Job shops and vehicle suppliers are moving seam welding from hand torches to fibre lasers. They need a floor-standing six-axis laser welding arm, complete with its welding head, that reaches two fixture tables from one place. We sell it through integrators, who bolt it down, connect it and teach it without dismantling it. Their service staff must be able to change a wrist motor or a cover glass on site.

The arm works two shifts in a closed cell with spatter, fume and grinding dust. The fixture tables are about 900 mm high. Floor anchors are M20 on a 500 mm square. The existing controller supplies six 200 V servo axes through one size 16B connector. The laser comes with a QBH fibre plug and a 50 mm conduit that holds fibre, water, gas, air and camera lead. The tool face must follow ISO 9409-1-50-4-M6, so that other tools fit.

We have machining, sheet-metal, welding, painting and assembly shops. Foundries, forges, moulders, gear cutters, heat treaters, grinders and drive makers supply us.

| Need | Target |
|---|---|
| Yearly volume | 400 |
| Payload, head included | 20 kg, centre of mass 120 mm ahead of the tool face and 100 mm off its axis |
| Reach, first axis to wrist centre | 1,813 mm |
| Speeds, axes 1 to 6 | 195, 175, 180, 360, 360, 550°/s |
| Travel with the head on | axis 1 ±150°, axis 4 ±180°, axis 5 ±90°, axis 6 ±160° |
| Repeatability | ±0.1 mm |
| Mass with floor stand and head | 420 kg at most |
| Protection | IP54 |
| Fibre bend radius | 150 mm at least |
| Runaway on axes 1 and 2 | stopped without breaking the structure |
| Cover glass | changed with the head in place |

---

**1. What the load asks of each joint**

I call the axes J1 to J6 from the floor up. The load's centre lies 220 mm ahead of J5 and 100 mm aside, so its lever is 242 mm: 20 x 9.81 x 0.242 = 47 N m on J4 and J5. J6 sees 20 x 9.81 x 0.1 = 20 N m.

The worst case for J2 is the arm stretched level. I estimate 35 kg for the lower arm, 40 for the elbow, 20 for the forearm and 5 for the wrist. With the payload that is 9.81 x (35 x 0.4 + 40 x 0.8 + 20 x 1.25 + 5 x 1.66 + 20 x 1.88) = 1,150 N m. J3 holds about 350 N m.

**2. Dividing the reach**

J2 stands 150 mm ahead of J1. The lower arm is 790 long, and the wrist centre lies 860 forward of J3 and 150 above it, or 873 away. 150 + 790 + 873 = 1,813 mm. The two links are nearly equal, so the arm also folds close to work near its base.

A pedestal of 220 x 8 square tube lifts J2 to 887 mm, level with the tables. J2's peak of 3,500 N m stresses the tube by only 8 MPa; it is there for stiffness.

**3. A forked wrist, with the fibre outside**

A hollow wrist would hide the fibre. But the conduit is 50 mm thick and the tool face's recess is 31.5. Even a bare fibre, turned through 90° between J5 and a flange 100 mm away, would bend to 100 mm or less. So the supplies run outside in wide loops, and the wrist can be solid: its body swings between two prongs on taper roller bearings. A one-sided wrist would put both bearings on one cantilever.

**4. Big joints without play**

At full reach one arcminute is 0.53 mm, so ordinary planetary gearheads lose. J1 to J3 get bought cycloidal reducers whose own bearings carry the arm.

| Axis | Motor x ratio, before losses | Reducer rated | Static need |
|---|---|---|---|
| J2 | 12 x 141 = 1,690 N m | 1,400 | 1,150 |
| J3 | 4 x 140 = 560 N m | 480 | 350 |

Gravity puts no torque on J1. A motor on its axis would block the cables, so its reducer is hollow and the motor stands 110 mm aside, driving through 22 and 88 teeth. That pair's backlash of 0.12 mm comes before a ratio of 30: 0.12 / 88 / 30 x 1,813 = 0.08 mm, or ±0.04 at full reach.

Fifteen M12 screws hold the lower arm to J2. At 40 kN each and a friction of 0.15 they slip at 5.3 kN m, 1.5 times the peak. Hardened washers spread their load on the aluminium.

**5. Three small drives**

- **J4** needs a free bore for the wrist motors' leads. Three spur stages, 3 x 4.17 x 6 = 75, turn a tube with a 32 mm bore. A spring-loaded scissor gear takes up the last stage's backlash, up to 30 N m. 1.9 x 75 = 142 N m before losses, against 47.
- **J5** has a spur pair and a hypoid pair, 42/13 x 53/2 = 85.6. Plain bevels would need further stages in a narrow prong. The hypoid pair slides, so I count on 69 to 78% efficiency for it: the motor's 1.27 N m still gives more than 70 N m.
- **J6** has its reduction last, a strain wave set of ratio 50 in the wrist. With the reduction at the motor, the mitre gears through J5 would carry the full joint torque and pass on all their backlash. Here they carry about 1.3 N m, and their backlash is divided by 50.

Each wrist drive is a closed block with motor, spur pair and shaft. It comes out through a hatch.

**6. Stopping a runaway**

J1's dog meets a soft S355 pin of 25 mm in the base. The pin yields at 25³/6 x 345 / 46 = 20 kN and bends, so the energy goes into a piece that is changed afterwards. A rigid stop would pass the blow to the castings. Dog and pin meet at 170.4°, just past the ±170° travel. J2 has two polyurethane pads that meet the turret 3° past each end. At peak torque a pad bears 18 kN, or 19 MPa.

**7. Leads, hoses and fibre**

Motor and encoder leads rise through J1, and those of the wrist motors go on through J4's bore. The cable is rated for 360° of twist a metre. 500 mm of free length at J1 allows 180°, and 560 mm at J4 allows 201°, for travels of 170° and 200°. Slit rubber packings seal the leads at both places. Fibre, water, gas, air and camera lead follow the conduit and reach the head in a loop that pays out as the wrist moves.

**8. A head that survives spatter**

Two lenses collimate and focus the beam 200 mm below the lower one. A splitter lets the camera look down the beam. A cross-jet guards the cover glass and blows away from the shield gas. The glass sits in a drawer held by one screw. The gas pipe, which ends nearest the weld, is copper, and so is the jet's lip.

**How the pieces are made**

- **Base and turret:** sand-cast ductile iron, milled. The base takes the stop's blow.
- **Lower arm, elbow, forearm, gear case, wrist:** sand-cast A356. Iron weighs 2.7 times as much, and J2's spare 250 N m would be used up by 32 kg at the elbow. Sand cores suit these hollow shapes at 400 a year. They ask for draft, core openings and raised faces for milling.
- **Gears:** 16MnCr5, hobbed, carburised and ground. The smallest pinions are cut on their shafts or shanks.
- **Trunnions, J4 tube and tool flange:** 42CrMo4, turned and ground on their seats.
- **Turret and J4 motor covers:** 2 mm DC01, laser-cut, folded, welded and powder-coated.
- **Pedestal:** S235 plate and tube, welded.
- **Drive blocks and head:** 6061, mostly milled.
- **Bought:** motors with brakes and encoders, reducers, hypoid, mitre and strain wave sets, bearings, seals, optics and connectors.

**Assembly and service**

1. Bolt the base, with J1's reducer on it, to the pedestal. Add centre gear, turret and J1 motor.
2. Fit J2's reducer and motor, then the lower arm with J3's reducer.
3. Warm the elbow housing to 90 °C and lower both J4 idlers in together, already in mesh. Join it to the arm and add J3's motor.
4. Build wrist and drive blocks on the bench. Set the wrist between the prongs and shim its gears and bearings.
5. Slide the forearm onto the elbow, grind J4's shim for preload and add J4's motor.
6. Thread the leads, fit covers and head, fill grease and oil, and master the axes.

J1 to J3 have grease inlets and outlets on opposite sides of their reducers, so fresh grease passes through.

**Check against the brief**

- **Payload:** met at rest, by calculation with estimated masses; moving it at full speed is to be tested. Static need against rated torque: J2 1,150 of 1,400 N m, J3 350 of 480, J4 47 of 90, J5 47 of 65, J6 20 of 30.
- **Reach:** met, 1,813 mm. Whether both tables lie within it must be checked on the cell's layout.
- **Speeds:** to be tested. The motors must turn at 3,900 to 5,140 rpm, and their torque there needs proof: rated power over rated torque gives only 2,150 to 3,020 rpm. The maker's curves must cover the higher speeds, or the motors need faster windings.
- **Travel:** to be tested. The joints allow J1 ±170° and J4 ±200°, and with the head on soft limits give J5 ±105° and J6 ±180°. Whether the outer conduit and hoses follow all of that, above all on J4, needs proof.
- **Repeatability:** to be tested. J1's spur pair alone may use ±0.04 mm. J5's hypoid pair is drawn with about 0.1 mm of play at a lever of 25, so 0.1 / 25 x 100 = 0.4 mm, or ±0.2, at the tool face. That alone can pass ±0.1, so J5's mesh must be shimmed closer. J4's scissor gear yields above 30 N m, and the full payload can bring 47, so it needs stronger springs.
- **Mass:** 375 kg by estimate, so met if weighing confirms it.
- **IP54:** to be tested.
- **Fibre radius: missed.** In one working position it holds where the fibre leaves the conduit and behind the wrist. The conduit's tightest loop is about 114 mm and the turn into the plug about 64. Both need rerouting.
- **Runaway: missed on J2, and on J1 while its motor drives.** The stretched arm brings about 1 kJ to J1's pin, and at peak the motor adds a push of 2,450 / 0.15 = 16 kN. Even a pin hardened to 28 kN leaves 12 kN to stop the arm, which takes 1,000 / 12 = 83 mm; the pin stands out only 74. A stouter pin, with its socket and dog, has to be worked out and then tested. About J2 the masses and levers of section 1 make 147 kg m², so at 175°/s they bring 147 / 2 x 3.05² = 680 J. A 12 mm pad, even if 18 kN crushed it flat, would take up only 18 x 12 = 216 J. On both axes a motor that still drives adds to the energy, and on J2 so does the falling arm's weight. Dampers with a longer stroke must replace J2's pads; their stroke, force and mounts have to be worked out, and they will cost some of J2's travel.
- **Cover glass:** met, one screw.
- **Wrist motor:** to be tested. Each drive leaves through its hatch once the oil is drained and the block's screws and dowels are out; on J6 the mitre gear must come off its shaft first.
- **Interfaces:** met: 22 mm anchor holes on a 500 mm square, a 16B connector, a QBH receiver and the ISO tool face.
- **Volume:** the processes suit 400 a year; not costed.
- **Two shifts:** not shown. The lives of reducers, bearings and leads have to be calculated for the welding cycle.

Two more weak spots. At J4's peak of 160 N m the slow idler's front bearing takes 1.8 kN from the tooth force alone, close to its static rating of 1.96 kN; the scissor gear and the idler's wheel can add to that, so a stronger bearing must replace it. And J5's hypoid shaft bends under load, so its tooth contact must be checked at full torque.

**Open points**

The model that follows still lacks four changes, and all hold up its release:

- J2's dampers
- J1's stouter stop
- J4's stronger idler bearing and scissor springs
- the fibre's wider route

design.py (build123d, millimetres) builds the pieces and their assembly, and ends with product, the parts list, where each made piece names the folder of its shop programs. Its other words: bodies: what moves as one, the first standing still; joins: how the copies of a body hold; joints: a tree, each at 0 in the pose drawn; couples: gears, screws, belts and cables; cables: drawn only; order: each copy with the way it comes from, and how far; show: about six seconds of the product at work; stands: false if it is held, hung or bolted down; mounted: what a wall, door or bench holds; yearly: how many are made in a year; spec: the ratings, loads, sizes and flows of such a product; drives: what moves each axis; tools: tool points with their payload; tolerances: datums, sizes and fits that matter, by piece. Part 1 of 5:

FILE: design.py
"""Six-axis laser welding arm: 20 kg payload, 1,813 mm reach, forked wrist, on a welded pedestal."""

import functools
import math
from typing import NamedTuple

from build123d import *


X, Y, Z = Vector(1, 0, 0), Vector(0, 1, 0), Vector(0, 0, 1)


def seat(at, way, turn=0):
    """The plane at a point whose z looks along way, turned about it by turn."""
    plane = Plane(origin=at, x_dir=Y if abs(way.X) > 0.5 else X, z_dir=way)
    return Plane(plane.location * Rot(0, 0, turn))


def within(frame, plane):
    """A plane that is given in a frame, as seen from outside it."""
    return Plane(frame.location * plane.location)


def polar(radius, angle, centre=(0, 0)):
    return centre[0] + radius * math.cos(math.radians(angle)), centre[1] + radius * math.sin(math.radians(angle))


def circle_of(pcd, count, first=0):
    return [polar(pcd / 2, first + k * 360 / count) for k in range(count)]


def grid(us, vs):
    return [(u, v) for u in us for v in vs]


def oblong(u0, u1, v0, v1, radius=0):
    """Corners (u, v, radius) of a rectangle."""
    return [(u0, v0, radius), (u1, v0, radius), (u1, v1, radius), (u0, v1, radius)]


class Servo(NamedTuple):
    frame: float
    stator: float
    brake: float
    cap: float
    pilot: float
    pcd: float
    screw: float
    flange: float
    shaft: float
    shoulder: float
    tip: float
    end_screw: float
    socket: float
    plug: float


class Ring(NamedTuple):
    bore: float
    outside: float
    width: float


class Teeth(NamedTuple):
    module: float
    count: int
    start: float
    end: float
    shift: float = 0


class Reducer(NamedTuple):
    ratio: int
    case: list
    case_screws: str
    case_at: Plane
    carrier: list
    carrier_screws: str
    carrier_at: Plane
    discs: tuple
    planets: tuple
    crank_pcd: float
    crank_d: float
    sun_d: float
    o_ring: tuple
    dowels: tuple = ()


class Bolts(NamedTuple):
    """A screwed joint. Its planes lie on the joint face and look at the heads, which bear at grip, or on washers that lie there."""

    link: Location
    planes: list
    spots: list
    d: int
    length: int
    grip: float
    sunk: float = 0
    kind: str = "ISO4762"
    passage: float = 0  # how deep the tap drill runs on behind a grease or oil plug
    washer: Ring = Ring(0, 0, 0)


class Bore(NamedTuple):
    """A stepped bore: (diameter, depth) from the mouth, whose plane looks out of the metal."""

    mouth: Plane
    steps: list


def centres(a, b):
    return a.module * (a.count + b.count) / 2


def meshing(wheel, wheel_at, wheel_turn, pinion, pinion_at):
    """The angle at which a pinion's teeth fall into a wheel's gaps."""
    way = math.degrees(math.atan2(pinion_at[1] - wheel_at[1], pinion_at[0] - wheel_at[0]))
    return way + 180 + 180 / pinion.count + (way - wheel_turn) * wheel.count / pinion.count


# ---- Axes. In each link x points forward, y to the left and z up.
J2_OUT, J2_UP, ARM_LENGTH, ELBOW_RISE, FOREARM_LENGTH, FLANGE_OUT = 150, 525, 790, 150, 860, 100
POSE = {"J1": -75, "J2": 12, "J3": 13.5, "J4": 98, "J5": 35, "J6": -115}
RANGE = {"J1": (-170, 170), "J2": (-100, 160), "J3": (-243, 83), "J4": (-200, 200), "J5": (-180, 180), "J6": (-450, 450)}

# ---- Standards
PITCH = {3: 0.5, 4: 0.7, 5: 0.8, 6: 1, 8: 1.25, 10: 1.5, 12: 1.75, 16: 2}
CLEARANCE = {3: 3.4, 4: 4.5, 5: 5.5, 6: 6.6, 8: 9, 10: 11, 12: 13.5, 16: 18}
COUNTERBORE = {3: 6.5, 4: 8, 5: 10, 6: 11, 8: 15, 10: 18, 12: 20, 16: 32}
CAP_HEAD = {3: (5.5, 3, 2.5), 4: (7, 4, 3), 5: (8.5, 5, 4), 6: (10, 6, 5), 8: (13, 8, 6), 10: (16, 10, 8), 12: (18, 12, 10), 16: (24, 16, 14)}
BUTTON_HEAD = {4: (7.6, 2.2, 2.5), 5: (9.5, 2.75, 3), 6: (10.5, 3.3, 4)}
KEY = {10: (3, 1.8, 1.4), 11: (4, 2.5, 1.8), 12: (4, 2.5, 1.8), 19: (6, 3.5, 2.8), 22: (6, 3.5, 2.8), 55: (6, 3.5, 2.8)}  # DIN 6885: width, depth in shaft and in hub; the hollow 55 takes a light key
END_WASHER = {3: Ring(3.2, 14, 1.5), 4: Ring(4.3, 14, 2), 8: Ring(8.4, 28, 4)}
DRILL_POINT = 118
HARD_WASHER = {8: Ring(8.4, 15, 1.6), 12: Ring(13, 20, 2), 16: Ring(17, 28, 2.5)}  # ISO 7092, 300 HV
LEAD_IN, SLIP, WIDE_SLIP, TIGHT, DRAFT = 0.5, 0.04, 0.1, 0.03, 1.5
BACKLASH = 0.04
COARSE_BACKLASH = 0.12  # of J1's spur pair, whose seats are cut from opposite sides of the turret
SHIM = 0.5  # DIN 988 rings, picked and ground to size at assembly

# ---- Pedestal
FOOT_SIZE, FOOT_THICK, ANCHOR_PITCH, ANCHOR_HOLE, COLUMN_HEIGHT = 580, 20, 500, 22, 310
COLUMN_SIZE, COLUMN_WALL, COLUMN_CORNER = 220, 8, 16
TOP_SIZE, TOP_THICK, LEVEL_THICK, GUSSET_THICK, GUSSET_SIDE = 360, 20, 12, 10, 85
GUSSET = [(0, 0), (165, 0), (165, 20), (62, COLUMN_HEIGHT), (0, COLUMN_HEIGHT)]
PEDESTAL_TOP = FOOT_THICK + COLUMN_HEIGHT + TOP_THICK

BASE = Pos(0, 0, PEDESTAL_TOP + LEVEL_THICK) * Rot(0, 0, 90)
TURRET = BASE * Rot(0, 0, POSE["J1"])
ARM = TURRET * Pos(J2_OUT, 0, J2_UP) * Rot(0, POSE["J2"], 0)
ELBOW = ARM * Pos(0, 0, ARM_LENGTH) * Rot(0, POSE["J3"], 0)
FORE = ELBOW * Pos(0, 0, ELBOW_RISE) * Rot(POSE["J4"], 0, 0)
PRONG = FORE * Rot(180, 0, 0)  # the J6 drive is the J5 drive turned over
WRIST = FORE * Pos(FOREARM_LENGTH, 0, 0) * Rot(0, POSE["J5"], 0)
TOOL = WRIST * Pos(FLANGE_OUT, 0, 0) * Rot(POSE["J6"], 0, 0)

# ---- Servo motors on the trade's 130, 90 and 60 flanges, with shafts made to order
LARGE = Servo(130, 150, 40, 32, 110, 145, 8, 14, 22, 22, 45, 8, 36, 32.5)
MEDIUM = Servo(90, 118, 36, 30, 80, 100, 6, 10, 19, 18, 40, 6, 95, 22.5)
SMALL = Servo(60, 104, 28, 20, 50, 70, 5, 8, 11, 20, 31.5, 4, 89, 15)
SLIM = Servo(60, 76, 28, 20, 50, 70, 5, 8, 8, 19, 19, 0, 61, 12)  # its shaft ends at the shoulder, and is bored for a pinion's shank
SHANK, SHANK_PIN = Ring(0, SLIM.shaft - 0.02, 14), Ring(1.8, 3, 14)
SHANK_PIN_AT = seat((-SHANK_PIN.width / 2, 0, -5), X)
PILOT_HEIGHT, ENCODER_PLUG = 3, 12

# ---- Base
BASE_REAR, BASE_FRONT, BASE_SHOULDER, BASE_TOP, BASE_CEILING, BASE_WALL = 170, 173, 236, 250, 222, 10
BASE_CONE, BASE_NECK, FOOT_HEIGHT, FOOT_INNER, BASE_BOLT = (180, 148), 132, 28, 58, 148
PANEL_X, PANEL_HALF, PANEL_TOP, PANEL_THICK = -150, 120, 210, 6
PANEL_AT = seat((PANEL_X, 0, 0), -X, 180)  # u runs to the robot's right, v up
PANEL, PANEL_WINDOW = oblong(-110, 110, 32, 200, 6), oblong(-94, 94, 48, 184, 12)
SOCKET_AT = seat((PANEL_X - PANEL_THICK, 40, 140), -X, 180)
BATTERY_AT, BATTERY_WINDOW = seat((PANEL_X, -60, 132), X), 29  # the cells come out through the plate
BOARD_AT, BOARD_SIZE, BOARD_THICK, STANDOFF_HEIGHT = seat((PANEL_X + 8, 52, 78), X), (70, 44), 1.6, 8
AIR_SPOT, EARTH_SPOT, PLUG_GLANDS = (16, 88), (84, 56), (-28, -2)
CELL, CELL_SPOTS = Ring(0, 26.2, 50), grid((-14, 14), (-14, 14))  # IEC LR14
CELL_SPRING = Ring(10.6, 12, 6)  # 22 long when free, so that each cell stands 10 out of the plate once the cap is off
SOCKET_WINDOW, SOCKET_MODULE = oblong(-41, 41, -17.5, 17.5, 2), (14.6, 34)  # the cut-out of a size 16B housing, and one of its four modules
# J1's stop is a soft steel pin, changed after a crash. It bends over its socket's rim at 20 to 28 kN, and takes up the stretched arm's 950 J in 50 degrees
STOP_RADIUS, STOP_PIN, STOP_SOCKET, STOP_RIM, STOP_BOSS_X, STOP_STEP_X = 150, Ring(0, 25, 134), (25.5, 60), 225, 124, 135
STOP_AT, STOP_SCREW_AT = seat((STOP_RADIUS, 0, STOP_RIM), Z), seat((STOP_RADIUS + STOP_PIN.outside / 2 + 7, 0, 190), X)
ZERO_PAD_AT, SPARE_THREAD = seat((PANEL_X + 1, 0, 227), -X), (6, 8)

# ---- J1 drive
J1_CASE_Z, J1_SPIGOT, J1_CARRIER_PILOT = (254, 305), (210, 12), (100, 4)
SUN_D, SUN_Z = 104, (288, 326)
CENTRE_GEAR, J1_PINION = Teeth(2, 88, 8, 26), Teeth(2, 22, 0, 24)
CENTRE_GEAR_AT = seat((0, 0, SUN_Z[1]), Z)
CENTRE_GEAR_SHAPE = [(72 - SLIP, -4, 0), (SUN_D, 0, 8), (180, 8, 26), (75, 26, 28), (70, 28, 38)], [(63, -4, 38)]
PIPE_AT = seat((0, 0, BASE_CEILING), Z)
PIPE_SHAPE = [(96, -8, 0), (64 - SLIP, 0, 66), (60, 66, 78), (58, 78, 156)], [(50, -8, 156)]
B6812, B6814, PIPE_SEAL, GROMMET = Ring(60, 78, 10), Ring(70, 90, 10), Ring(58, 72, 8), Ring(46, 50, 8)
# Grease enters J1 through the base's neck and a groove under the carrier, and rises through the reducer to the outlet in the turret
J1_GROOVE_AT, J1_GROOVE, J1_GROOVE_DEPTH = seat((0, 0, BASE_TOP), Z, -60), oblong(24, 86, -5, 5, 4.5), 12
J1_INLET_AT = within(J1_GROOVE_AT, seat((BASE_NECK + 2, 0, -8), X))
J1_ROOM_TOP, CENTRE_SEAT = 354, B6814.outside + 0.02  # the turret slides over the outer ring, whose load stands still

# ---- Turret
DISC_R, DISC_RIM, DISC_CROWN, DECK, DECK_HALF, PIPE_BOSS = 150, 336, (108, 364), 380, 70, 74
DISC_Z = J1_CASE_Z[1]
J1_MOTOR_Y, DECK_SIDE = centres(CENTRE_GEAR, J1_PINION), 182
J1_MOTOR_AT = seat((0, J1_MOTOR_Y, DECK), -Z, 180)
J1_ROTOR_AT = seat(J1_MOTOR_AT.origin, -Z, -meshing(CENTRE_GEAR, (0, 0), 0, J1_PINION, (0, J1_MOTOR_Y)))
J2_FACE, J2_RING_R, CHEEK_BACK = -75, 120, -44
J2_AT, J2_MOTOR_AT = seat((J2_OUT, J2_FACE, J2_UP), -Y), seat((J2_OUT, 30, J2_UP), -Y, -90)
CHEEK = [(-42, 320, 0), (204, 320, 0), (204, 364, 30), (236, 450, 0), (50, 560, 0), (-4, 505, 14), (-6, 450, 10), (-42, 422, 12)]
TAIL, TAIL_TOP = oblong(-178, -100, -32, 32, 10), 354
DOG_AT, DOG_SIZE, DOG_CORNER = seat((-STOP_RADIUS, 0, DISC_Z), -Z), (30, 25, 34), 4.5
DOG_ROOT, DOG_DIMPLE = 30, (8.5, 2)  # the solid dog stands in a pocket of the tail, and both bear 60 kN; a set screw keeps it in
DOG_DIMPLE_AT = seat((-5, DOG_DIMPLE[1] - DOG_SIZE[1] / 2, -DOG_ROOT / 2), -Y)
EYE_AT, TAIL_THREAD_AT = seat((-STOP_RADIUS - 5, 0, TAIL_TOP), Z, 55), seat((-132, -18, TAIL_TOP), Z)
ZERO_TAB_AT, ZERO_TAB = seat((0, -141, DISC_Z), -Z), (25, 7.5, 16)  # half width, half foot and drop; it passes inside the J1 stop
SHEET, BEND, PLATE = 2, 3, 5  # a bend's radius grows with the thickness
COVER_SIDES, COVER_WING = (38, DECK_SIDE), 254
COVER_PATH = [(-98, 440), (-98, 622), (-76, 644), (30, 644), (56, 620), (200, 620), (228, 592), (228, 470)]
PAD_AT, PAD_THICK, COVER_FRONT = seat((74, J2_MOTOR_AT.origin.Y, J2_UP), Y), 6, 83.5  # the cover's second hold, beside the J2 motor
HOOD_PATH, HOOD_SPAN = [(-40, 466), (-40, 528), (-20, 548), (COVER_SIDES[0] - SHEET, 548)], (-80, 6)
HOOD_SKIRT = [(-36, 425, 4), (HOOD_SPAN[1], 425, 4), (HOOD_SPAN[1], HOOD_PATH[0][1]), (-36, HOOD_PATH[0][1])]

# ---- Lower arm. Rows: z, half width, y of the inner face, its corner, y of the crease and of the outer face, half width of the outer face
ARM_PARTING = -146
ARM_ROWS = [(0, 130, -115, 6, -156, -196, 98), (35, 125, -115, 6, -156, -196, 95), (92, 110, -115, 8, -166, -199, 76), (215, 77, -116, 18, -205, -228, 54),
            (670, 74, -132, 12, -207, -228, 54), (715, 80, -133, 8, -185, -224, 46), (ARM_LENGTH, 85, -133, 4, -156, -176, 62)]
ARM_ROOM = [(112, 92, -126, 14, -169, -193, 64), (215, 67, -126, 14, -201, -218, 50), (670, 64, -142, 14, -203, -218, 50), (712, 66, -152, 14, -185, -212, 40), (752, 58, -161, 4, -172, -190, 42)]
ARM_WINDOWS, WINDOW_D, PLUG_DEPTH = [seat((0, y, z), Y) for y, z in ((-155, 290), (-161, 450), (-166, 610))], 56, 23
RECESS_R, RECESS_TOP, RECESS_FLOOR = 88, 80, -160
HUB_RIB_AT, HUB_RIB, HUB_BOSSES = seat((0, RECESS_FLOOR, 0), -Y, 210), (64, 8, 3), (24, 32)
FLANK_AT = seat((64, -213, 137), -Y)
J2_ON_ARM, J3_AT = seat((0, J2_FACE, 0), -Y), seat((0, -130, ARM_LENGTH), Y)
STOP_BLOCK_AT, STOP_FOOT, STOP_SPIGOT, STOP_HEIGHT = seat((-23, -115, 195), Y), (42, 22, 14), (20, 6), 68
BUFFER, BUFFER_Y = (26, 36, 12), -60
# 3 degrees past each end of J2's range a buffer lies flat on the edge of the turret's cheek: the angle, the place and the way into the cheek
J2_STOPS = [(RANGE["J2"][0] - 3, (-24, 436), (7, 0, -9)), (RANGE["J2"][1] + 3, (CHEEK[1][0], 339), -X)]
BUFFER_SEATS = [Plane(Rot(0, -angle, 0) * Plane((x - J2_OUT, BUFFER_Y, z - J2_UP), Y, way).location).offset(-BUFFER[2]) for angle, (x, z), way in J2_STOPS]
DUCT_Y, DUCT_HEIGHT, DUCT_HALF, DUCT_BRIM, DUCT_Z, DUCT_ENDS = -228, 32, 19, 52, (190, 625), (100, 712)
DUCT_TIES, TAG_HOLES = grid((21,), (124, 148, 664, 690)) + grid((9,), (255, 560)), grid((-25, -17), (DUCT_ENDS[0] + 8, DUCT_ENDS[1] - 8))

# ---- Elbow. Outlines across J4 are (y, z) from its axis
ELBOW_FACE, ELBOW_BACK, BARREL_X, NOSE_FRONT, GEAR_FLOOR = -80, -36, (108, 180), 213, 126
J3_ON_ELBOW, J3_MOTOR_AT = seat((0, J3_AT.origin.Y, 0), Y), seat((0, -30, 0), -Y, -90)
J3_INLET_AT = within(seat((0, -60, 0), -Y, 135), seat((116, 0, 0), X))  # grease enters between motor and reducer, and passes through the reducer to the plugs in the arm
ELBOW_CHEEK = [(-94, -86, 12), (98, -86, 30), (176, -4, 10), (176, 94, 6), (-70, 94, 30), (-100, 62, 30)]
BARREL = [(-92, -42, 20), (-48, -88, 30), (5, -132, 30), (88, -124, 30), (134, -76, 30), (134, -20, 30), (112, 50, 30), (45, 100, 30), (-42, 100, 30), (-92, 48, 20)]
NOSE_SPOTS = [(-81, 0), (-62, 56), (0, 86), (62, 64), (110, 10), (123, -48), (95, -102), (22, -121), (-42, -75)]
SHELF_Z, SHELF, SHELF_HOLE, AIR_OUTLET = (78, 84), oblong(-96, 104, -35, 146, 12), (66, 0), (80, 133)
HUTCH_SIDES, HUTCH_TOP, HUTCH_X, HUTCH_FOOT = (20, 122), 206, (-96, 94), 18
TRAY_AT, STAY_AT = seat((-72, ELBOW_BACK, -60), Y), seat((NOSE_FRONT, 0, ELBOW_RISE), X)
REST_AT = seat((130, ELBOW_BACK, -28), Y)

# ---- Cycloidal reducers; at J2 and J3, z runs from the case's joint face toward the output
J2_SPIGOT, J2_CARRIER_D, J2_OUTPUT, J3_SPIGOT, J3_CARRIER_D, J3_OUTPUT, THROW = 190, 170, 60, 124, 116, 54, 1.2
ARM_CIRCLE, ELBOW_CIRCLE, CARRIER_DOWEL = 64, 50, Ring(0, 10, 30)
J1_REDUCER = Reducer(30, [(255, *J1_CASE_Z), (J1_SPIGOT[0] - WIDE_SLIP, DISC_Z, DISC_Z + J1_SPIGOT[1])], "Turret screw", Plane.XY,
                     [(J1_CARRIER_PILOT[0] - SLIP, BASE_TOP - J1_CARRIER_PILOT[1], BASE_TOP), (196, BASE_TOP, 316)], "J1 carrier screw", Plane.XY, (276, 298), (305, 313), 148, 18, SUN_D, (205, 3, 310))
J2_REDUCER = Reducer(141, [(J2_SPIGOT - WIDE_SLIP, -25, 0), (236, 0, 22), (192, 22, 38)], "J2 case screw", J2_AT,
                     [(J2_CARRIER_D - WIDE_SLIP, -23, J2_OUTPUT)], "Arm screw", J2_ON_ARM, (2, 28), (-19, -9), 92, 22, 24, (185, 3, -10), (polar(ARM_CIRCLE, 90),))
J3_REDUCER = Reducer(141, [(J3_SPIGOT - WIDE_SLIP, -20, 0), (160, 0, 18), (130, 18, 40)], "J3 case screw", J3_AT,
                     [(J3_CARRIER_D - WIDE_SLIP, -18, J3_OUTPUT)], "Elbow screw", J3_ON_ELBOW, (2, 18), (27, 35), 62, 14, 20, (121, 2, -10), (polar(ELBOW_CIRCLE, 45),))

# ---- J4 drive, three spur stages of 3 x 4.17 x 6 = 75
MOTOR_PINION, J4_WHEEL, J4_FAST, J4_SLOW, J4_GEAR = Teeth(1, 25, 0, 12), Teeth(1, 75, 0, 12), Teeth(1, 18, 22, 37), Teeth(1.25, 17, 36, 61), Teeth(1.25, 102, 6, 22)
SLOW_YZ = polar(centres(J4_SLOW, J4_GEAR), -68)
FAST_YZ = polar(centres(J4_FAST, J4_WHEEL), 22, SLOW_YZ)
J4_MOTOR_YZ = polar(centres(MOTOR_PINION, J4_WHEEL), 90, FAST_YZ)
SLOW_TURN = meshing(J4_GEAR, (0, 0), POSE["J4"], J4_SLOW, SLOW_YZ)
FAST_TURN = meshing(J4_WHEEL, SLOW_YZ, SLOW_TURN, J4_FAST, FAST_YZ)


def in_barrel(x, yz=(0, 0), turn=0, way=X):
    return seat((x, yz[0], ELBOW_RISE + yz[1]), way, turn)


B6000, B7910, B7014, J4_REAR_SEAL, J4_FRONT_SEAL = Ring(10, 26, 8), Ring(50, 72, 12), Ring(70, 110, 20), Ring(60, 72, 8), Ring(95, 110, 8)
IDLER_BORE = B6000.outside - 0.02  # N7
FRONT_COLLAR, FRONT_JOURNAL = 13, B6000.bore - 0.02  # each idler slides into its front bearing as the nose closes the gear room
SLOW_AT, FAST_AT = in_barrel(GEAR_FLOOR - B6000.width, SLOW_YZ, SLOW_TURN), in_barrel(GEAR_FLOOR - B6000.width, FAST_YZ, FAST_TURN)
J4_MOTOR_AT = in_barrel(BARREL_X[0], J4_MOTOR_YZ, -90)
J4_ROTOR_AT = in_barrel(BARREL_X[0], J4_MOTOR_YZ, meshing(J4_WHEEL, FAST_YZ, FAST_TURN, MOTOR_PINION, J4_MOTOR_YZ))
IDLER_SPAN, IDLER_SEAT, TUBE_KEY = BARREL_X[1] - GEAR_FLOOR + B6000.width, 12, (55, 44.5, 69.5)
TUBE_AT, GEAR_SEAT, MAIN_SEAT = seat((BARREL_X[0], 0, 0), X), 42, 75
# The clamp ring pulls the inner rings solid, and stays off the tube's end. With the nose screwed on, end play is measured and the shim ground to leave 0.02 of preload
J4_SHIM, CLAMP_GAP = Ring(50, 62, SHIM), 0.5
TUBE_SHAPE = [(50, CLAMP_GAP, GEAR_SEAT + 1), (55 + TIGHT, GEAR_SEAT + 1, 70), (70, 70, 95), (80, 95, 97), (95, 97, 110), (60 - SLIP, 110, 114)], [(32, CLAMP_GAP, 114)]
SPACER_SHAPE = [(57, B7910.width + SHIM, 14), (60, 14, GEAR_SEAT)], [(50.1, B7910.width + SHIM, GEAR_SEAT)]
CLAMP_RING_SHAPE = [(56, -6, 0)], [(32, -6, 0)]
J4_GEAR_SHAPE = [(68, 0, 6), (130, 6, 22), (65 - SLIP, 22, 28)], [(55, 0, 28)]  # shrunk on the tube, where it holds 600 N m
# A scissor gear on its hub takes up the last stage's backlash: six springs of 106 N press it on the pinion's other flanks with 30 N m
SCISSOR, SCISSOR_TURN = J4_GEAR._replace(start=22, end=27.9), math.degrees(2 * BACKLASH / J4_GEAR.module / J4_GEAR.count)
SCISSOR_SHAPE = [(130, SCISSOR.start, SCISSOR.end)], [(65, SCISSOR.start, SCISSOR.end)]
SCISSOR_SPRING, SCISSOR_SPRING_FREE, SPRING_CIRCLE, SPRING_COUNT = Ring(4.8, 8, 17), 19.5, 48, 6
SPRING_POCKET, SCISSOR_PIN, SCISSOR_PIN_HOLE = (11.4, 20, 4.2), polar(SPRING_CIRCLE, 30), 6.4  # out of mesh the pin keeps it wound up, its teeth 0.27 out of line
TOOTH_LEAD_IN = (0.5, 30)  # width and angle of the chamfers on the pinion's tooth ends, which wedge them into line
RETAINER = Ring(104, 138, 3)

# ---- Forearm. Rows: x, y of the crown, half width at the seam, corner at the seam and at the crown
NECK_X, SEAM, RIM, FORK_R, FORE_WALL, FORE_END = 218, 46, 80, 110, 7, 922
FORE_ROWS = [(236, 50, 50, 38, 46), (300, 52, 50, 3, 46), (395, 52, 50, 3, 46), (528, RIM, 50, 3, 3)]
FORE_ROOM = [(244, 40, 36, 24, 32), (310, 45, 43, 6, 39), (397, 45, 43, 6, 39), (530, 72, 43, 6, 6), (742.5, 72, 43, 6, 6)]
FORE_HALF, LEDGE_HALF, LEDGE_THICK, LEDGE_X, HATCH_HALF = 50, 61, 5, (298, 752), 37
FORE_COVER_X, FORE_COVER_THICK, COVER_ROOM, HATCH_X = 529, 9, 6, 536
CASE_X, CASE_TOP, LID_THICK, NECK_PLATE_THICK = (434, 906), 86, 3, 6
PRONG_FLOOR, HUB_TOP, POT_D = 51, 57, 81  # each prong ends in a walled pot that holds its gears' oil
SCALLOPS, SCALLOP = (556, 628, 700), (14, 54)  # between the seam's screws: half length, and the half width that is left
COVER_BOSS, THROAT_BLEND = 17, 30
CASE_DOWELS = [(490, -55.5), (724, 55.5)]  # cut in one clamping with the J5 seats

# ---- J5 and J6 drives: a closed block in each prong holds shaft, spur pair and motor. In its frame z runs back along the shaft from J5, and x looks at the hatch
J5_PINION, J5_WHEEL, J6_PINION, J6_WHEEL = Teeth(0.8, 13, 0, 10, 0.3), Teeth(0.8, 42, 0, 10, -0.3), Teeth(1, 22, 0, 10), Teeth(1, 22, 0, 12)
PINION_Y, HYPOID_OFFSET, J5_SKEW = 65, 21.6, 6
J5_DRIVE_AT = Plane(Pos(FOREARM_LENGTH, 0, 0) * Rot(0, -J5_SKEW, 0) * seat((0, PINION_Y, HYPOID_OFFSET), -X).location)
J6_DRIVE_AT = seat((FOREARM_LENGTH, PINION_Y, 0), -X)
DRIVES = {"J5": (FORE, J5_DRIVE_AT), "J6": (PRONG, J6_DRIVE_AT)}
BLOCK_NOSE, BLOCK_Z, BLOCK_X, BLOCK_HALF, SNOUT_HALF, BLOCK_FILLET = 45, (120, 150), (-52, 20), 24, 13, 7.5
BED_AT, EAR_THICK, EAR_STARTS, BED_END = seat((-5, 0, 0), X), 10, (91, 60), 114
BED_START, CHANNEL_HALF = EAR_STARTS[1] + 1, SNOUT_HALF + 1.5  # the channel between the rails is milled in one clamping with their holes
BLOCK_SPOTS, BLOCK_DOWELS = [(19, 79), (19, 96), (-19, 97), (-19, 108)], [(19, 67), (19, 108)]
PULL_DOWEL, PULL_THREAD = Ring(0, 6.01, 20), (4, 6)  # ISO 8735, 6 m6; they stand proud of the ear, and are drawn through the hatch to free the block
MOUNT_THICK, MOUNT_DOWELS, MOUNT_DOWEL_DEPTH = 11, grid((-16,), (-19, 19)), 4.5
WRIST_MOTOR_SPOT = (-centres(J5_PINION, J5_WHEEL), 0)
WRIST_MOTOR_AT = seat((*WRIST_MOTOR_SPOT, BLOCK_Z[1] + MOUNT_THICK), -Z)
NOSE_RING, NOSE_RING_SEAT, POT_HOLE = (20, 2), 1.5, 18  # an O-ring, squeezed 25%, joins the block to the pot
# J5's 110 N m peak puts 4.3 kN on a thrust bearing (C 14 kN, C0 28 kN) and 3.3 kN on the front needle bearing (C 7.9 kN, C0 9.4 kN)
NEEDLE, THRUST, THRUST_WASHER, THRUST_RECESS, PINION_SHIM = Ring(15 + SLIP, 21, 12), Ring(15, 28, 9), 2.75, 2.5, Ring(20, 28, SHIM)
THRUST_Z = (122, BLOCK_Z[1] + THRUST_RECESS - SHIM)
NEEDLE_Z, WHEEL_Z = (BLOCK_NOSE + NOSE_RING_SEAT, THRUST_Z[0] - NEEDLE.width - 0.5), (THRUST_Z[0] + THRUST.width, THRUST_Z[1] - THRUST.width)
WHEEL_KEY, DRIVE_SHAFT_END = (10, WHEEL_Z[0] + 3, WHEEL_Z[0] + 11), WHEEL_Z[0] + 14.5
# The hypoid pinion has two left-hand starts; the ring's teeth run along involutes. At a friction of 0.05 to 0.08 the pair is 78 to 69% efficient and never locks itself,
# so that the motor's 1.27 N m, geared down 85.6 times, gives 80 to 71 N m at J5
HYPOID_TEETH, HYPOID_STARTS, HYPOID_PITCH, HYPOID_D, HYPOID_RING = 53, 2, 3, 12.8, Ring(60, 78, 11.5)
HYPOID_FLANK, HYPOID_TOOTH, HYPOID_FILLET, RING_EASE, PINION_HEAD = 22.5, (0.9, 1.1), 0.4, 0.03, (18, 36)
HYPOID_RATIO, HYPOID_LEAD = HYPOID_TEETH / HYPOID_STARTS, HYPOID_STARTS * HYPOID_PITCH
# Its shaft is thicker between the needle bearings, and a nut clamps the wheel, which lies between the thrust bearings, on its shoulder
PINION_BODY, PINION_NUT, PINION_THREAD = (20, NEEDLE_Z[0] + NEEDLE.width + 1, NEEDLE_Z[1] - 1), Ring(8, 13, 4), 1
NUT_WASHER, NUT_WASHER_Z, PINION_END = Ring(8, 14, 1.2), DRIVE_SHAFT_END + 0.5, DRIVE_SHAFT_END + 6
LEAD_ANGLE = math.atan(HYPOID_LEAD / math.pi / HYPOID_D)
HYPOID_BASE = HYPOID_RATIO * HYPOID_LEAD * math.cos(LEAD_ANGLE) / math.tau
SHAFT_TURN = {"J5": 360 * HYPOID_OFFSET * math.tan(LEAD_ANGLE) / HYPOID_LEAD - HYPOID_RATIO * (90 + math.degrees(LEAD_ANGLE) + J5_SKEW + POSE["J5"]) + 180 / HYPOID_STARTS, "J6": -POSE["J5"]}
SHAFT_AT = {name: within(at, seat((0, 0, 0), Z, SHAFT_TURN[name])) for name, (_, at) in DRIVES.items()}
ROTOR_AT = {name: within(DRIVES[name][1], seat(WRIST_MOTOR_AT.origin, -Z, -meshing(wheel, (0, 0), SHAFT_TURN[name], pinion, WRIST_MOTOR_SPOT)))
            for name, pinion, wheel in (("J5", J5_PINION, J5_WHEEL), ("J6", J6_PINION, J6_WHEEL))}

# ---- Wrist
WRIST_REAR, WRIST_FRONT, WRIST_HALF, WRIST_CHEEK, WRIST_ROOM = -86, 72, 43.5, 45, (37.5, 20)
J5_SIDE, J6_SIDE, SPINDLE_AT = seat((0, 0, 0), Y), seat((0, 0, 0), -Y), seat((0, 0, 0), X)
# It swings in two taper roller bearings (C0 39 kN; 8 kN at the peaks) on steel trunnions. One turns with the ring gear, and its shim sets the mesh; the other stands in the gear case, and its shim sets the preload
B32907, J5_SEAL, J5_SHIM, J5_BEARING_Y, J5_BOSS = Ring(35, 55, 14), Ring(45, 55, 4), Ring(45, 55, SHIM), 40, (63, 35)
J5_JOURNAL, J5_SEAT = B32907.bore + TIGHT, B32907.outside - TIGHT
TRUNNION_FOOT, TRUNNION_FLANGE, RING_PCD, RING_PILOT = 32, (62, 6), 24, 14
J5_TRUNNION_SHAPE = [(J5_SEAL.bore, TRUNNION_FOOT, J5_BEARING_Y - 1), (41, J5_BEARING_Y - 1, J5_BEARING_Y), (J5_JOURNAL, J5_BEARING_Y, HUB_TOP)], [(RING_PILOT, TRUNNION_FOOT, HUB_TOP)]
RING_DOWEL, *RING_SPOTS = circle_of(RING_PCD, 6)
# Two mitre pairs take the J6 motor's 1.3 N m through J5 to the reducer, which divides their backlash by 50
MITRE, MITRE_SHIM, MITRE_KEY, B6900, B3200 = Teeth(1.25, 20, 9.5, 20), Ring(10, 16, SHIM), (10, 11.5, 19.5), Ring(10, 22, 6), Ring(10, 30, 14)
MITRE_TIP, MITRE_SEAT = MITRE.start + 0.5, MITRE.end + SHIM
CROSS_AT = seat((0, 0, 0), -Y, 180 / MITRE.count)
CROSS_TOP_AT = within(CROSS_AT, seat((0, 0, PINION_Y), -Z))
CROSS_SHAPE, CROSS_KEYS = ([(10, MITRE_TIP, PINION_Y - MITRE_TIP)], []), [MITRE_KEY, (10, PINION_Y - MITRE_KEY[2], PINION_Y - MITRE_KEY[1])]
CROSS_GAP = MITRE_SEAT + B6900.width, PINION_Y - MITRE_SEAT - B6900.width
CROSS_SPACER = Ring(10.2, 14, CROSS_GAP[1] - CROSS_GAP[0])
J6_TRUNNION_AT, J6_TRUNNION_TOP = seat((FOREARM_LENGTH, 0, 0), Y), SEAM + TRUNNION_FLANGE[1]
J6_TRUNNION_SHAPE = ([(32, MITRE_SEAT, 25), (J5_JOURNAL, 25, J5_BEARING_Y), (41, J5_BEARING_Y, J5_BEARING_Y + 1), (J5_SEAL.bore, J5_BEARING_Y + 1, SEAM), (TRUNNION_FLANGE[0] - SLIP, SEAM, J6_TRUNNION_TOP)],
                     [(B6900.outside, MITRE_SEAT, CROSS_GAP[0]), (19, *CROSS_GAP), (B6900.outside, CROSS_GAP[1], PINION_Y - MITRE_SEAT), (32, PINION_Y - MITRE_SEAT, J6_TRUNNION_TOP)])
DRIVE_SHAFT_SHAPE, DRIVE_KEYS = ([(10, MITRE_TIP, MITRE_SEAT), (THRUST.bore, MITRE_SEAT, WHEEL_Z[0]), (WHEEL_KEY[0], WHEEL_Z[0], DRIVE_SHAFT_END)], []), [MITRE_KEY, WHEEL_KEY]
# The reducer is a size 20 strain wave set; the tool flange runs in a crossed roller bearing (C0 10.6 kN, 270 N m)
J6_RATIO, SPLINE, SPLINE_X, SPLINE_PILOT, FLEX_WALL, FLEX_BOSS, WAVE_HUB = 50, Ring(51, 70, 7.5), 40, 54, 0.5, (32, 66, 71.5), (21, 39, 51)
INPUT_SHOULDER, INPUT_RETAINER = MITRE_SEAT + B3200.width, Ring(26, 48, 2)
INPUT_SHAPE, INPUT_KEYS = ([(10, MITRE_TIP, INPUT_SHOULDER), (14, INPUT_SHOULDER, WAVE_HUB[1]), (10, WAVE_HUB[1], WAVE_HUB[2] - 0.5)], []), [MITRE_KEY, (10, 41, 49)]
RB4010, J6_SEAL, HUB_FACE, CARTRIDGE_D, CARTRIDGE_FRONT, CAP_FRONT = Ring(40, 65, 10), Ring(60, 70, 5), 74, 86, 84, 90
J6_SHIM, J6_NIP = Ring(40, 50, SHIM), 0.03  # the shim is ground to suit the inner ring, which the hub's lip then nips as its screws draw it onto the flange
J6_BEARING_FRONT = WRIST_FRONT + RB4010.width
CARTRIDGE_SHAPE = ([(SPLINE.outside - SLIP, SPLINE_X + SPLINE.width, WRIST_FRONT), (CARTRIDGE_D, WRIST_FRONT, CARTRIDGE_FRONT)],
                   [(SPLINE_PILOT, SPLINE_X + SPLINE.width, 70), (58, 70, WRIST_FRONT), (RB4010.outside, WRIST_FRONT, CARTRIDGE_FRONT)])
J6_CAP_SHAPE = ([(RB4010.outside - SLIP, J6_BEARING_FRONT, CARTRIDGE_FRONT + 0.1), (CARTRIDGE_D, CARTRIDGE_FRONT + 0.1, CAP_FRONT)],
                [(58, J6_BEARING_FRONT, 83.5), (62, 83.5, CAP_FRONT - J6_SEAL.width), (J6_SEAL.outside, CAP_FRONT - J6_SEAL.width, CAP_FRONT)])
J6_HUB_SHAPE = [(47, 69.5, WRIST_FRONT), (RB4010.bore - SLIP, WRIST_FRONT, HUB_FACE - J6_NIP)], [(FLEX_BOSS[0], 69.5, FLEX_BOSS[2]), (14, FLEX_BOSS[2], HUB_FACE - J6_NIP)]
SPINDLE_SHAPE = [(RB4010.bore, HUB_FACE, J6_BEARING_FRONT + SHIM), (47, J6_BEARING_FRONT + SHIM, 84), (J6_SEAL.bore, 84, 91), (63, 91, FLANGE_OUT)], [(31.5, 94, FLANGE_OUT)]  # ISO 9409-1-50-4-M6
FLANGE_AT, FLANGE_PCD, FLANGE_DOWEL = seat((-FLANGE_OUT, 0, 0), X), 50, (25, 0)

# ---- Welding head, in the flange's frame; the beam runs down z
BEAM_X, HEAD_HALF, HEAD_Z, BEAM_BORE, LENS = 100, 32, (-136, 62), 30, Ring(0, 37, 8)
HEAD_TOP_AT, HEAD_FOOT_AT = seat((BEAM_X, 0, HEAD_Z[1]), Z), seat((BEAM_X, 0, HEAD_Z[0]), -Z)
HEAD_BACK, HEAD_THREADS = BEAM_X - HEAD_HALF, [seat((BEAM_X + x, -HEAD_HALF, -9), -Y) for x in (0, 24)]
BRACKET = [(0, -30), (58, -42, 7), (58, -62), (HEAD_BACK, -62), (HEAD_BACK, 54), (58, 54), (58, 32, 7), (0, 32)]
BRACKET_SPIGOT = (31.5 - SLIP, -5, 0)
HEAD_LID_AT, LENS_SLEEVE, BEAM_EXIT, VIEW_BORE, PORT, FITTING_HEIGHT = seat((HEAD_BACK, 0, -100), -X), Ring(27, 36.9, 22), 25, 20, 5, 14
LENS_RING, LENS_GAP = (33, 1.5), 1.2  # an O-ring, squeezed 20%, presses each lens on its seat
RECEIVER_Z, RECEIVER_THREAD, FIBRE_NOSE, BAYONET = (80, 112, 126), 24, (20, 86), (118, 60)  # QBH receiver: foot, locking ring and top; its bayonet's height and turn
COLLIMATOR_SHAPE = [(37 - SLIP, -4, 0), (62, 0, 8), (45, 8, 36), (42, 36, RECEIVER_Z[0])], [(BEAM_BORE, -4, 70), (RECEIVER_THREAD - 1, 70, RECEIVER_Z[0])]
SPLITTER, SPLITTER_SEAT, SPLITTER_FLAT, MIRROR_FLAT = Ring(0, BEAM_BORE - 0.1, 24), 38, 14, 8  # each stands on a shoulder, and a set screw on its flat clocks it
FIBRE_PORT = (-20, 12)
GUARD_AT = HEAD_FOOT_AT.offset(LID_THICK)
GUARD_HALF, GUARD_HEIGHT, DRAWER_WIDTH, DRAWER_THICK, DRAWER_NOSE, DRAWER_LEAD_IN = 28, 43, 36, 10, 21, 1.5
GLASS, GLASS_SEAL, GLASS_DEPTH = Ring(0, 30, 2), Ring(26, 30.3, 3.4), 3  # the seal grips in the drawer, clamps the glass and is squeezed 12% on the lens plate
KNIFE_AT, KNIFE_HALF, KNIFE_HEIGHT = GUARD_AT.offset(GUARD_HEIGHT), 22, 36
# The cross-jet blows from a plenum on the gas arm's side, and leaves through the copper lip on the far side, away from the shield gas
JET, JET_SPOTS, PLENUM, EXHAUST = 1.5, [(3 * k, 0) for k in range(-3, 4)], (oblong(-12, 12, -4, 4, 3), 6), oblong(-11, 11, -7, 7, 4.5)
JET_Z = KNIFE_AT.origin.Z - KNIFE_HEIGHT / 2
PLENUM_AT, LIP_AT = seat((BEAM_X, KNIFE_HALF, JET_Z), Y), seat((BEAM_X, -KNIFE_HALF, JET_Z), -Y)
KNIFE_PORT_AT, KNIFE_PORT_DEPTH = seat((BEAM_X - KNIFE_HALF, KNIFE_HALF - 5, JET_Z), -X), 14
VIEWER_AT, VIEWER_HALF, VIEWER_REACH = seat((BEAM_X, HEAD_HALF, 36), Y), 20, 38
GAS_ARM_AT, GAS_PIPE_AT = seat((BEAM_X, GUARD_HALF, -168), Y), Plane(Pos(BEAM_X, 50, -218) * Rot(-209, 0, 0))
COOLER_AT, COOLER_THICK = seat((BEAM_X, -HEAD_HALF, -92), -Y), 12
COOLER_BEND = Vector(0, -10, COOLER_THICK / 2)  # the channel turns to the front, so that its hose keeps out of the drawer's way
COOLER_PORTS = [seat((0, GUARD_HALF, COOLER_BEND.Z), Y), seat(COOLER_BEND + X * GUARD_HALF, X)]
CAMERA_AT, GAS_ARM_HALF, GAS_PIPE_HOLE = seat((0, -VIEWER_HALF, VIEWER_REACH), -Y), 9, 10.1
GAS_PIPE_SHAPE = [(10, -22, 55), (8, 55, 70)], [(6, -22, 70)]  # aims at the focus, 200 under the lens, and ends clear of the beam
GAS_PORT_AT, GAS_PORT, GAS_PORT_PITCH, GAS_PORT_DEPTH, GAS_FITTING_REACH = seat((0, 0, GAS_PIPE_SHAPE[0][0][1]), -Z), 7, 1, 8, 5.5  # M7 port of the hose's push-in fitting

# ---- Packings grip the leads in the turret, over the cable pipe, and at the far end of a pipe in the forearm's neck: (diameter, place) for each motor and encoder
# The leads are robot cable for 360 degrees of twist a metre. They lie free for 500 from the base's connector to the first, and for 560 from the elbow's shelf to the second
PIPE_PACKING, NECK_PACKING, PACKING_BOSS = Ring(0, 52.6, 16), Ring(0, 34.4, 16), 80
NECK_PIPE, NECK_PIPE_AT = Ring(32, 35, 320), seat((NECK_X + 4.5, 0, 0), X)
PIPE_PACKING_AT, NECK_PACKING_AT = seat((0, 0, DECK), Z), NECK_PIPE_AT.offset(NECK_PIPE.width - NECK_PACKING.width)
PIPE_POWER = [(9, polar(19, 135)), (9, polar(19, 45))] + list(zip((7, 6, 6, 6), circle_of(21, 4)))
PIPE_SIGNAL = [(5, spot) for spot in circle_of(38, 2, 180) + circle_of(21, 4, 45)]
PIPE_AIR, NECK_LEADS = (6, (0, 0)), list(zip((6, 5, 6, 5), circle_of(17, 4)))

# ---- Screwed joints: cap screws are 12.9 and go in with threadlocker, plugs with thread sealant; covers and joint faces are sealed with flange sealant
BASE_SPOTS = grid((-BASE_BOLT, BASE_BOLT), (-BASE_BOLT, BASE_BOLT))
# The arm's screws are tightened to 40 kN and the elbow's to 25: their washers press the castings with 235 and 220 MPa, and the joints slip at 1.5 and 1.9 times the peak torque
ARM_SPOTS = [spot for group in (30, 150, 270) for spot in (*(polar(ARM_CIRCLE, group + step) for step in (-28.5, -9.5, 9.5, 28.5)), polar(41, group))]
ELBOW_SPOTS = [polar(ELBOW_CIRCLE, group + step) for group in (0, 90, 180, 270) for step in (-22.5, 0, 22.5)]
LEDGE_AT, LEDGE_ROW, NOSE_PAIR = seat((0, -SEAM, 0), Y), (-55.5, 55.5), [(895, -28), (895, 28)]
BOARD_SPOTS = grid((-30, 30), (-17, 17))
MITRES = [(PRONG, SHAFT_AT["J6"]), (WRIST, CROSS_TOP_AT), (WRIST, CROSS_AT), (WRIST, SPINDLE_AT)]


def motor_bolts(link, at, servo, length):
    return Bolts(link, [at.reverse()], circle_of(servo.pcd, 4, 45), servo.screw, length, servo.flange)


def end_bolt(link, at, reach, d, length):
    """The screw and washer that hold a gear on the end of its shaft."""
    return Bolts(link, [at.offset(reach)], [(0, 0)], d, length, 0.5 + END_WASHER[d].width)


def drive_bolts(name):
    link, at = DRIVES[name]
    return {f"{name} block screw": Bolts(link, [within(at, BED_AT)], BLOCK_SPOTS, 5, 18, EAR_THICK),
            f"{name} mount screw": Bolts(link, [at.offset(BLOCK_Z[1])], grid((14,), (-19, 19)), 5, 25, MOUNT_THICK),
            f"{name} tie screw": Bolts(link, [within(at, seat((0, 0, BLOCK_Z[1]), -Z))], grid((BLOCK_X[0] + 6,), (-16, 16)), 4, 35, BLOCK_Z[1] - BLOCK_Z[0] - 4.5, 4.5),
            f"{name} motor screw": motor_bolts(link, within(at, WRIST_MOTOR_AT), SLIM, 18)}


def set_screw(link, planes, d, length, below=0, passage=0):
    return Bolts(link, planes, [(0, 0)], d, length, -below, kind="ISO4026", passage=passage)


BOLTS = {
    "Base bolt": Bolts(BASE, [seat((0, 0, -LEVEL_THICK), Z)], BASE_SPOTS, 16, 65, LEVEL_THICK + FOOT_HEIGHT - 2, 6, washer=HARD_WASHER[16]),
    "J1 carrier screw": Bolts(BASE, [seat((0, 0, BASE_TOP), -Z)], circle_of(140, 9), 12, 45, BASE_TOP - BASE_CEILING),
    "Pipe screw": Bolts(BASE, [PIPE_AT.reverse()], circle_of(82, 4, 45), 5, 16, 8),
    "J1 stop screw": set_screw(BASE, [STOP_SCREW_AT], 6, 6, 1),
    "J1 inlet plug": set_screw(BASE, [J1_INLET_AT], 8, 8, 2, passage=50),
    "Panel screw": Bolts(BASE, [PANEL_AT], grid((-102, -34, 34, 102), (40,)) + grid((-80, 80), (192,)), 6, 14, PANEL_THICK),
    "Socket screw": Bolts(BASE, [SOCKET_AT], grid((-51.5, 51.5), (-16, 16)), 4, 10, 4),  # size 16B housing
    "Battery box screw": Bolts(BASE, [BATTERY_AT], grid((-20, 20), (-40, 40)), 4, 8, 3),
    "Battery cap screw": Bolts(BASE, [BATTERY_AT.reverse().offset(PANEL_THICK)], [(0, -37), (0, 37)], 4, 8, 3, kind="ISO7380"),
    "Board screw": Bolts(BASE, [BOARD_AT], BOARD_SPOTS, 3, 6, BOARD_THICK),
    "Earth screw": Bolts(BASE, [PANEL_AT.offset(PANEL_THICK)], [EARTH_SPOT], 6, 8, 1.5),
    "Spare earth screw": Bolts(BASE, [PANEL_AT.offset(PANEL_THICK)], [(64, EARTH_SPOT[1])], 6, 8, 0),

    "Centre gear screw": Bolts(TURRET, [CENTRE_GEAR_AT], circle_of(90, 6), 6, 25, 16, 10),
    "Turret screw": Bolts(TURRET, [seat((0, 0, DISC_Z), Z)], [polar(116.5, 11.25 * k) for k in (3, 4, 12, 13, 14, 18, 19, 20, 21, 24, 25)], 10, 60, 38, 22),
    "Dog screw": set_screw(TURRET, [within(DOG_AT, DOG_DIMPLE_AT).offset(21.5)], 8, 20, 1.5),
    "Zero tab screw": Bolts(TURRET, [ZERO_TAB_AT], grid((-14, 14), (0,)), 4, 8, SHEET, kind="ISO7380"),
    "J1 motor screw": motor_bolts(TURRET, J1_MOTOR_AT, LARGE, 25),
    "J1 pinion screw": end_bolt(TURRET, J1_ROTOR_AT, LARGE.tip, 8, 20)._replace(grip=5),
    "J2 case screw": Bolts(TURRET, [J2_AT], circle_of(214, 16, 11.25), 10, 40, 22),
    "J2 motor screw": motor_bolts(TURRET, J2_MOTOR_AT, LARGE, 25),
    "J2 input screw": Bolts(TURRET, [J2_MOTOR_AT.offset(LARGE.tip)], [(0, 0)], 8, 70, 55),
    "Turret cover screw": Bolts(TURRET, [seat((0, DECK_SIDE, 350), Y)], grid((-40, 0, 40), (0,)), 6, 12, SHEET),
    "Cover pad screw": Bolts(TURRET, [PAD_AT], [(0, -16), (0, 16)], 6, 16, PAD_THICK + SHEET),
    "Turret plug": Bolts(TURRET, [seat((62, -DISC_R - 4, 321), -Y), seat((-62, -DISC_R - 4, 321), -Y), seat((12, J2_FACE, 482), -Y)], [(0, 0)], 8, 10, 0),  # they blank spare threads
    "J1 grease plug": Bolts(TURRET, [seat((0, 0, DISC_CROWN[1]), Z)], [(-76, 20)], 8, 10, 0),  # outlet
    "J2 inlet plug": Bolts(TURRET, [seat((J2_OUT, -15, J2_UP + 96), Z)], [(0, 0)], 8, 10, 0, 6, passage=20),
    "Arm screw": Bolts(ARM, [J2_ON_ARM.offset(J2_OUTPUT)], ARM_SPOTS, 12, 45, J2_FACE - J2_OUTPUT - RECESS_FLOOR, washer=HARD_WASHER[12]),
    "J2 grease plug": Bolts(ARM, [HUB_RIB_AT.offset(HUB_RIB[2])], [(0, 0)], 8, 10, 0, passage=28),  # outlet
    "Hub plug": Bolts(ARM, [HUB_RIB_AT.offset(HUB_RIB[2])], [(HUB_RIB[0], 0)], 8, 10, 0),  # blanks a spare thread
    "Flank screw": Bolts(ARM, [FLANK_AT], [(0, 0)], 6, 8, 0),  # blanks a spare thread
    "J3 grease plug": Bolts(ARM, [seat((0, -172, ARM_LENGTH), -Y)], [(0, 4), (0, 38)], 8, 10, 0, 12, passage=20),  # outlets
    "J2 stop screw": Bolts(ARM, [STOP_BLOCK_AT], grid((-32, 32), (-12, 12)), 10, 35, STOP_FOOT[2]),
    "Buffer screw": Bolts(ARM, BUFFER_SEATS, [(0, 0)], 5, 10, 4, BUFFER[2] - 4, "ISO7380"),
    "Duct screw": Bolts(ARM, [seat((0, DUCT_Y, 0), -Y)], grid((-42, 42), (208, 232, 580, 604)), 6, 12, SHEET),
    "J3 case screw": Bolts(ARM, [J3_AT], circle_of(145, 16, 11.25), 6, 30, 18),
    "Elbow screw": Bolts(ELBOW, [J3_ON_ELBOW.offset(J3_OUTPUT)], ELBOW_SPOTS, 8, 45, 32, 14, washer=HARD_WASHER[8]),
    "J3 motor screw": motor_bolts(ELBOW, J3_MOTOR_AT, MEDIUM, 25),
    "J3 input screw": Bolts(ELBOW, [J3_MOTOR_AT.offset(MEDIUM.tip)], [(0, 0)], 6, 45, 34),
    "J3 inlet plug": set_screw(ELBOW, [J3_INLET_AT], 12, 12, 2, passage=82),
    "J4 motor screw": motor_bolts(ELBOW, J4_MOTOR_AT, SMALL, 16),
    "J4 pinion screw": end_bolt(ELBOW, J4_ROTOR_AT, SMALL.tip, 4, 10),
    "Nose screw": Bolts(ELBOW, [in_barrel(BARREL_X[1])], NOSE_SPOTS, 6, 20, 8, 26),
    "Retainer screw": Bolts(ELBOW, [in_barrel(NOSE_FRONT)], circle_of(124, 6, 30), 5, 12, RETAINER.width),
    "J4 grease plug": Bolts(ELBOW, [in_barrel(NOSE_FRONT)], [(82, 0), (60, -85)], 8, 10, 0, passage=33),
    "Oil plug": Bolts(ELBOW, [seat((112, ELBOW_FACE, 48), -Y)], [(0, 0)], 12, 12, 0),
    "Shelf screw": Bolts(ELBOW, [seat((0, 0, SHELF_Z[0]), Z)], grid((-64, -21, 22), (-19,)), 6, 16, SHELF_Z[1] - SHELF_Z[0]),
    "Hutch screw": Bolts(ELBOW, [seat((0, 0, SHELF_Z[1]), Z)], grid((-72, -16), (HUTCH_SIDES[0] - 14, HUTCH_SIDES[1] + 14)), 5, 8, SHEET),
    "Tray screw": Bolts(ELBOW, [TRAY_AT], [(0, -14), (0, 14)], 6, 16, PLATE),
    "Rest screw": Bolts(ELBOW, [REST_AT], [(-2, 13), (-18, 30)], 5, 12, SHEET),
    "Stay screw": Bolts(ELBOW, [STAY_AT], [(4, -89), (28, -89)], 6, 16, PLATE),
    "Clamp ring screw": Bolts(FORE, [TUBE_AT.offset(CLAMP_GAP).reverse()], circle_of(41, 6, 30), 4, 16, 6 + CLAMP_GAP),
    "Neck screw": Bolts(FORE, [seat((NECK_X, 0, 0), -X)], circle_of(82, 10, 18), 6, 20, 6.5, 8.6),
    "Neck plate screw": Bolts(FORE, [LEDGE_AT], grid((322, 388), LEDGE_ROW), 5, 10, LEDGE_THICK),
    "Gear case screw": Bolts(FORE, [LEDGE_AT], grid((460, 505, 520, 592, 664, 736), LEDGE_ROW), 5, 16, LEDGE_THICK),
    "Forearm cover screw": Bolts(FORE, [seat((0, RIM, 0), Y)], grid(range(550, 830, 68), (-41.5, 41.5)) + grid((904,), (-26, 26)), 4, 10, 4, 6),
    "Lid screw": Bolts(PRONG, [seat((0, CASE_TOP, 0), Y)], grid(range(490, 850, 70), (-43, 43)) + NOSE_PAIR, 4, 10, LID_THICK, kind="ISO7380"),
    **drive_bolts("J5"),
    **drive_bolts("J6"),
    "J6 wheel screw": end_bolt(PRONG, J6_DRIVE_AT, DRIVE_SHAFT_END, 3, 8),
    "Drive mitre screw": end_bolt(PRONG, J6_DRIVE_AT.reverse(), -MITRE_TIP, 3, 8),
    "J5 oil plug": set_screw(FORE, [seat((FOREARM_LENGTH + x, PINION_Y - 1, -48), -Z) for x in (-22, 6)], 8, 8, passage=18),  # fill and drain
    "J6 oil plug": set_screw(PRONG, [seat((FOREARM_LENGTH + 49.6, PINION_Y, 0), X), seat((FOREARM_LENGTH - 6, PINION_Y, 49.6), Z)], 8, 8, passage=12),  # the first lets the driver in to the mitre screw
    "Wrist oil plug": set_screw(WRIST, [seat((2, 0, -46), -Z)], 8, 8),
    "Trunnion screw": Bolts(PRONG, [J6_TRUNNION_AT.offset(J6_TRUNNION_TOP)], circle_of(53, 6, 30), 4, 10, HUB_TOP - J6_TRUNNION_TOP),
    "J5 ring screw": Bolts(WRIST, [J5_SIDE.offset(TRUNNION_FOOT)], RING_SPOTS, 6, 55, 43, 7),
    "Cross mitre screw": Bolts(WRIST, [at.offset(MITRE_TIP).reverse() for at in (CROSS_TOP_AT, CROSS_AT)], [(0, 0)], 3, 8, 0.5 + END_WASHER[3].width),
    "Input mitre screw": end_bolt(WRIST, SPINDLE_AT.reverse(), -MITRE_TIP, 3, 8),
    "Wave generator screw": end_bolt(WRIST, SPINDLE_AT, WAVE_HUB[2] - 0.5, 3, 8),
    "Input retainer screw": Bolts(WRIST, [SPINDLE_AT.offset(INPUT_SHOULDER)], circle_of(39, 4, 45), 3, 8, INPUT_RETAINER.width),
    "Spline screw": Bolts(WRIST, [SPINDLE_AT.offset(SPLINE_X + SPLINE.width).reverse()], circle_of(62, 12), 3, 14, SPLINE.width),
    "Cartridge screw": Bolts(WRIST, [SPINDLE_AT.offset(WRIST_FRONT)], circle_of(78, 8, 22.5), 4, 30, CAP_FRONT - WRIST_FRONT),
    "Flexspline screw": Bolts(TOOL, [FLANGE_AT.offset(HUB_FACE).reverse()], circle_of(24, 8), 5, 16, HUB_FACE - FLEX_BOSS[1]),
    "Flange screw": Bolts(TOOL, [SPINDLE_AT], circle_of(FLANGE_PCD, 4, 45), 6, 40, 30, 40),
    "Head screw": Bolts(TOOL, [seat((HEAD_BACK, 0, 0), -X, 180)], grid((-24, 24), (-55, 46)), 6, 20, 10),
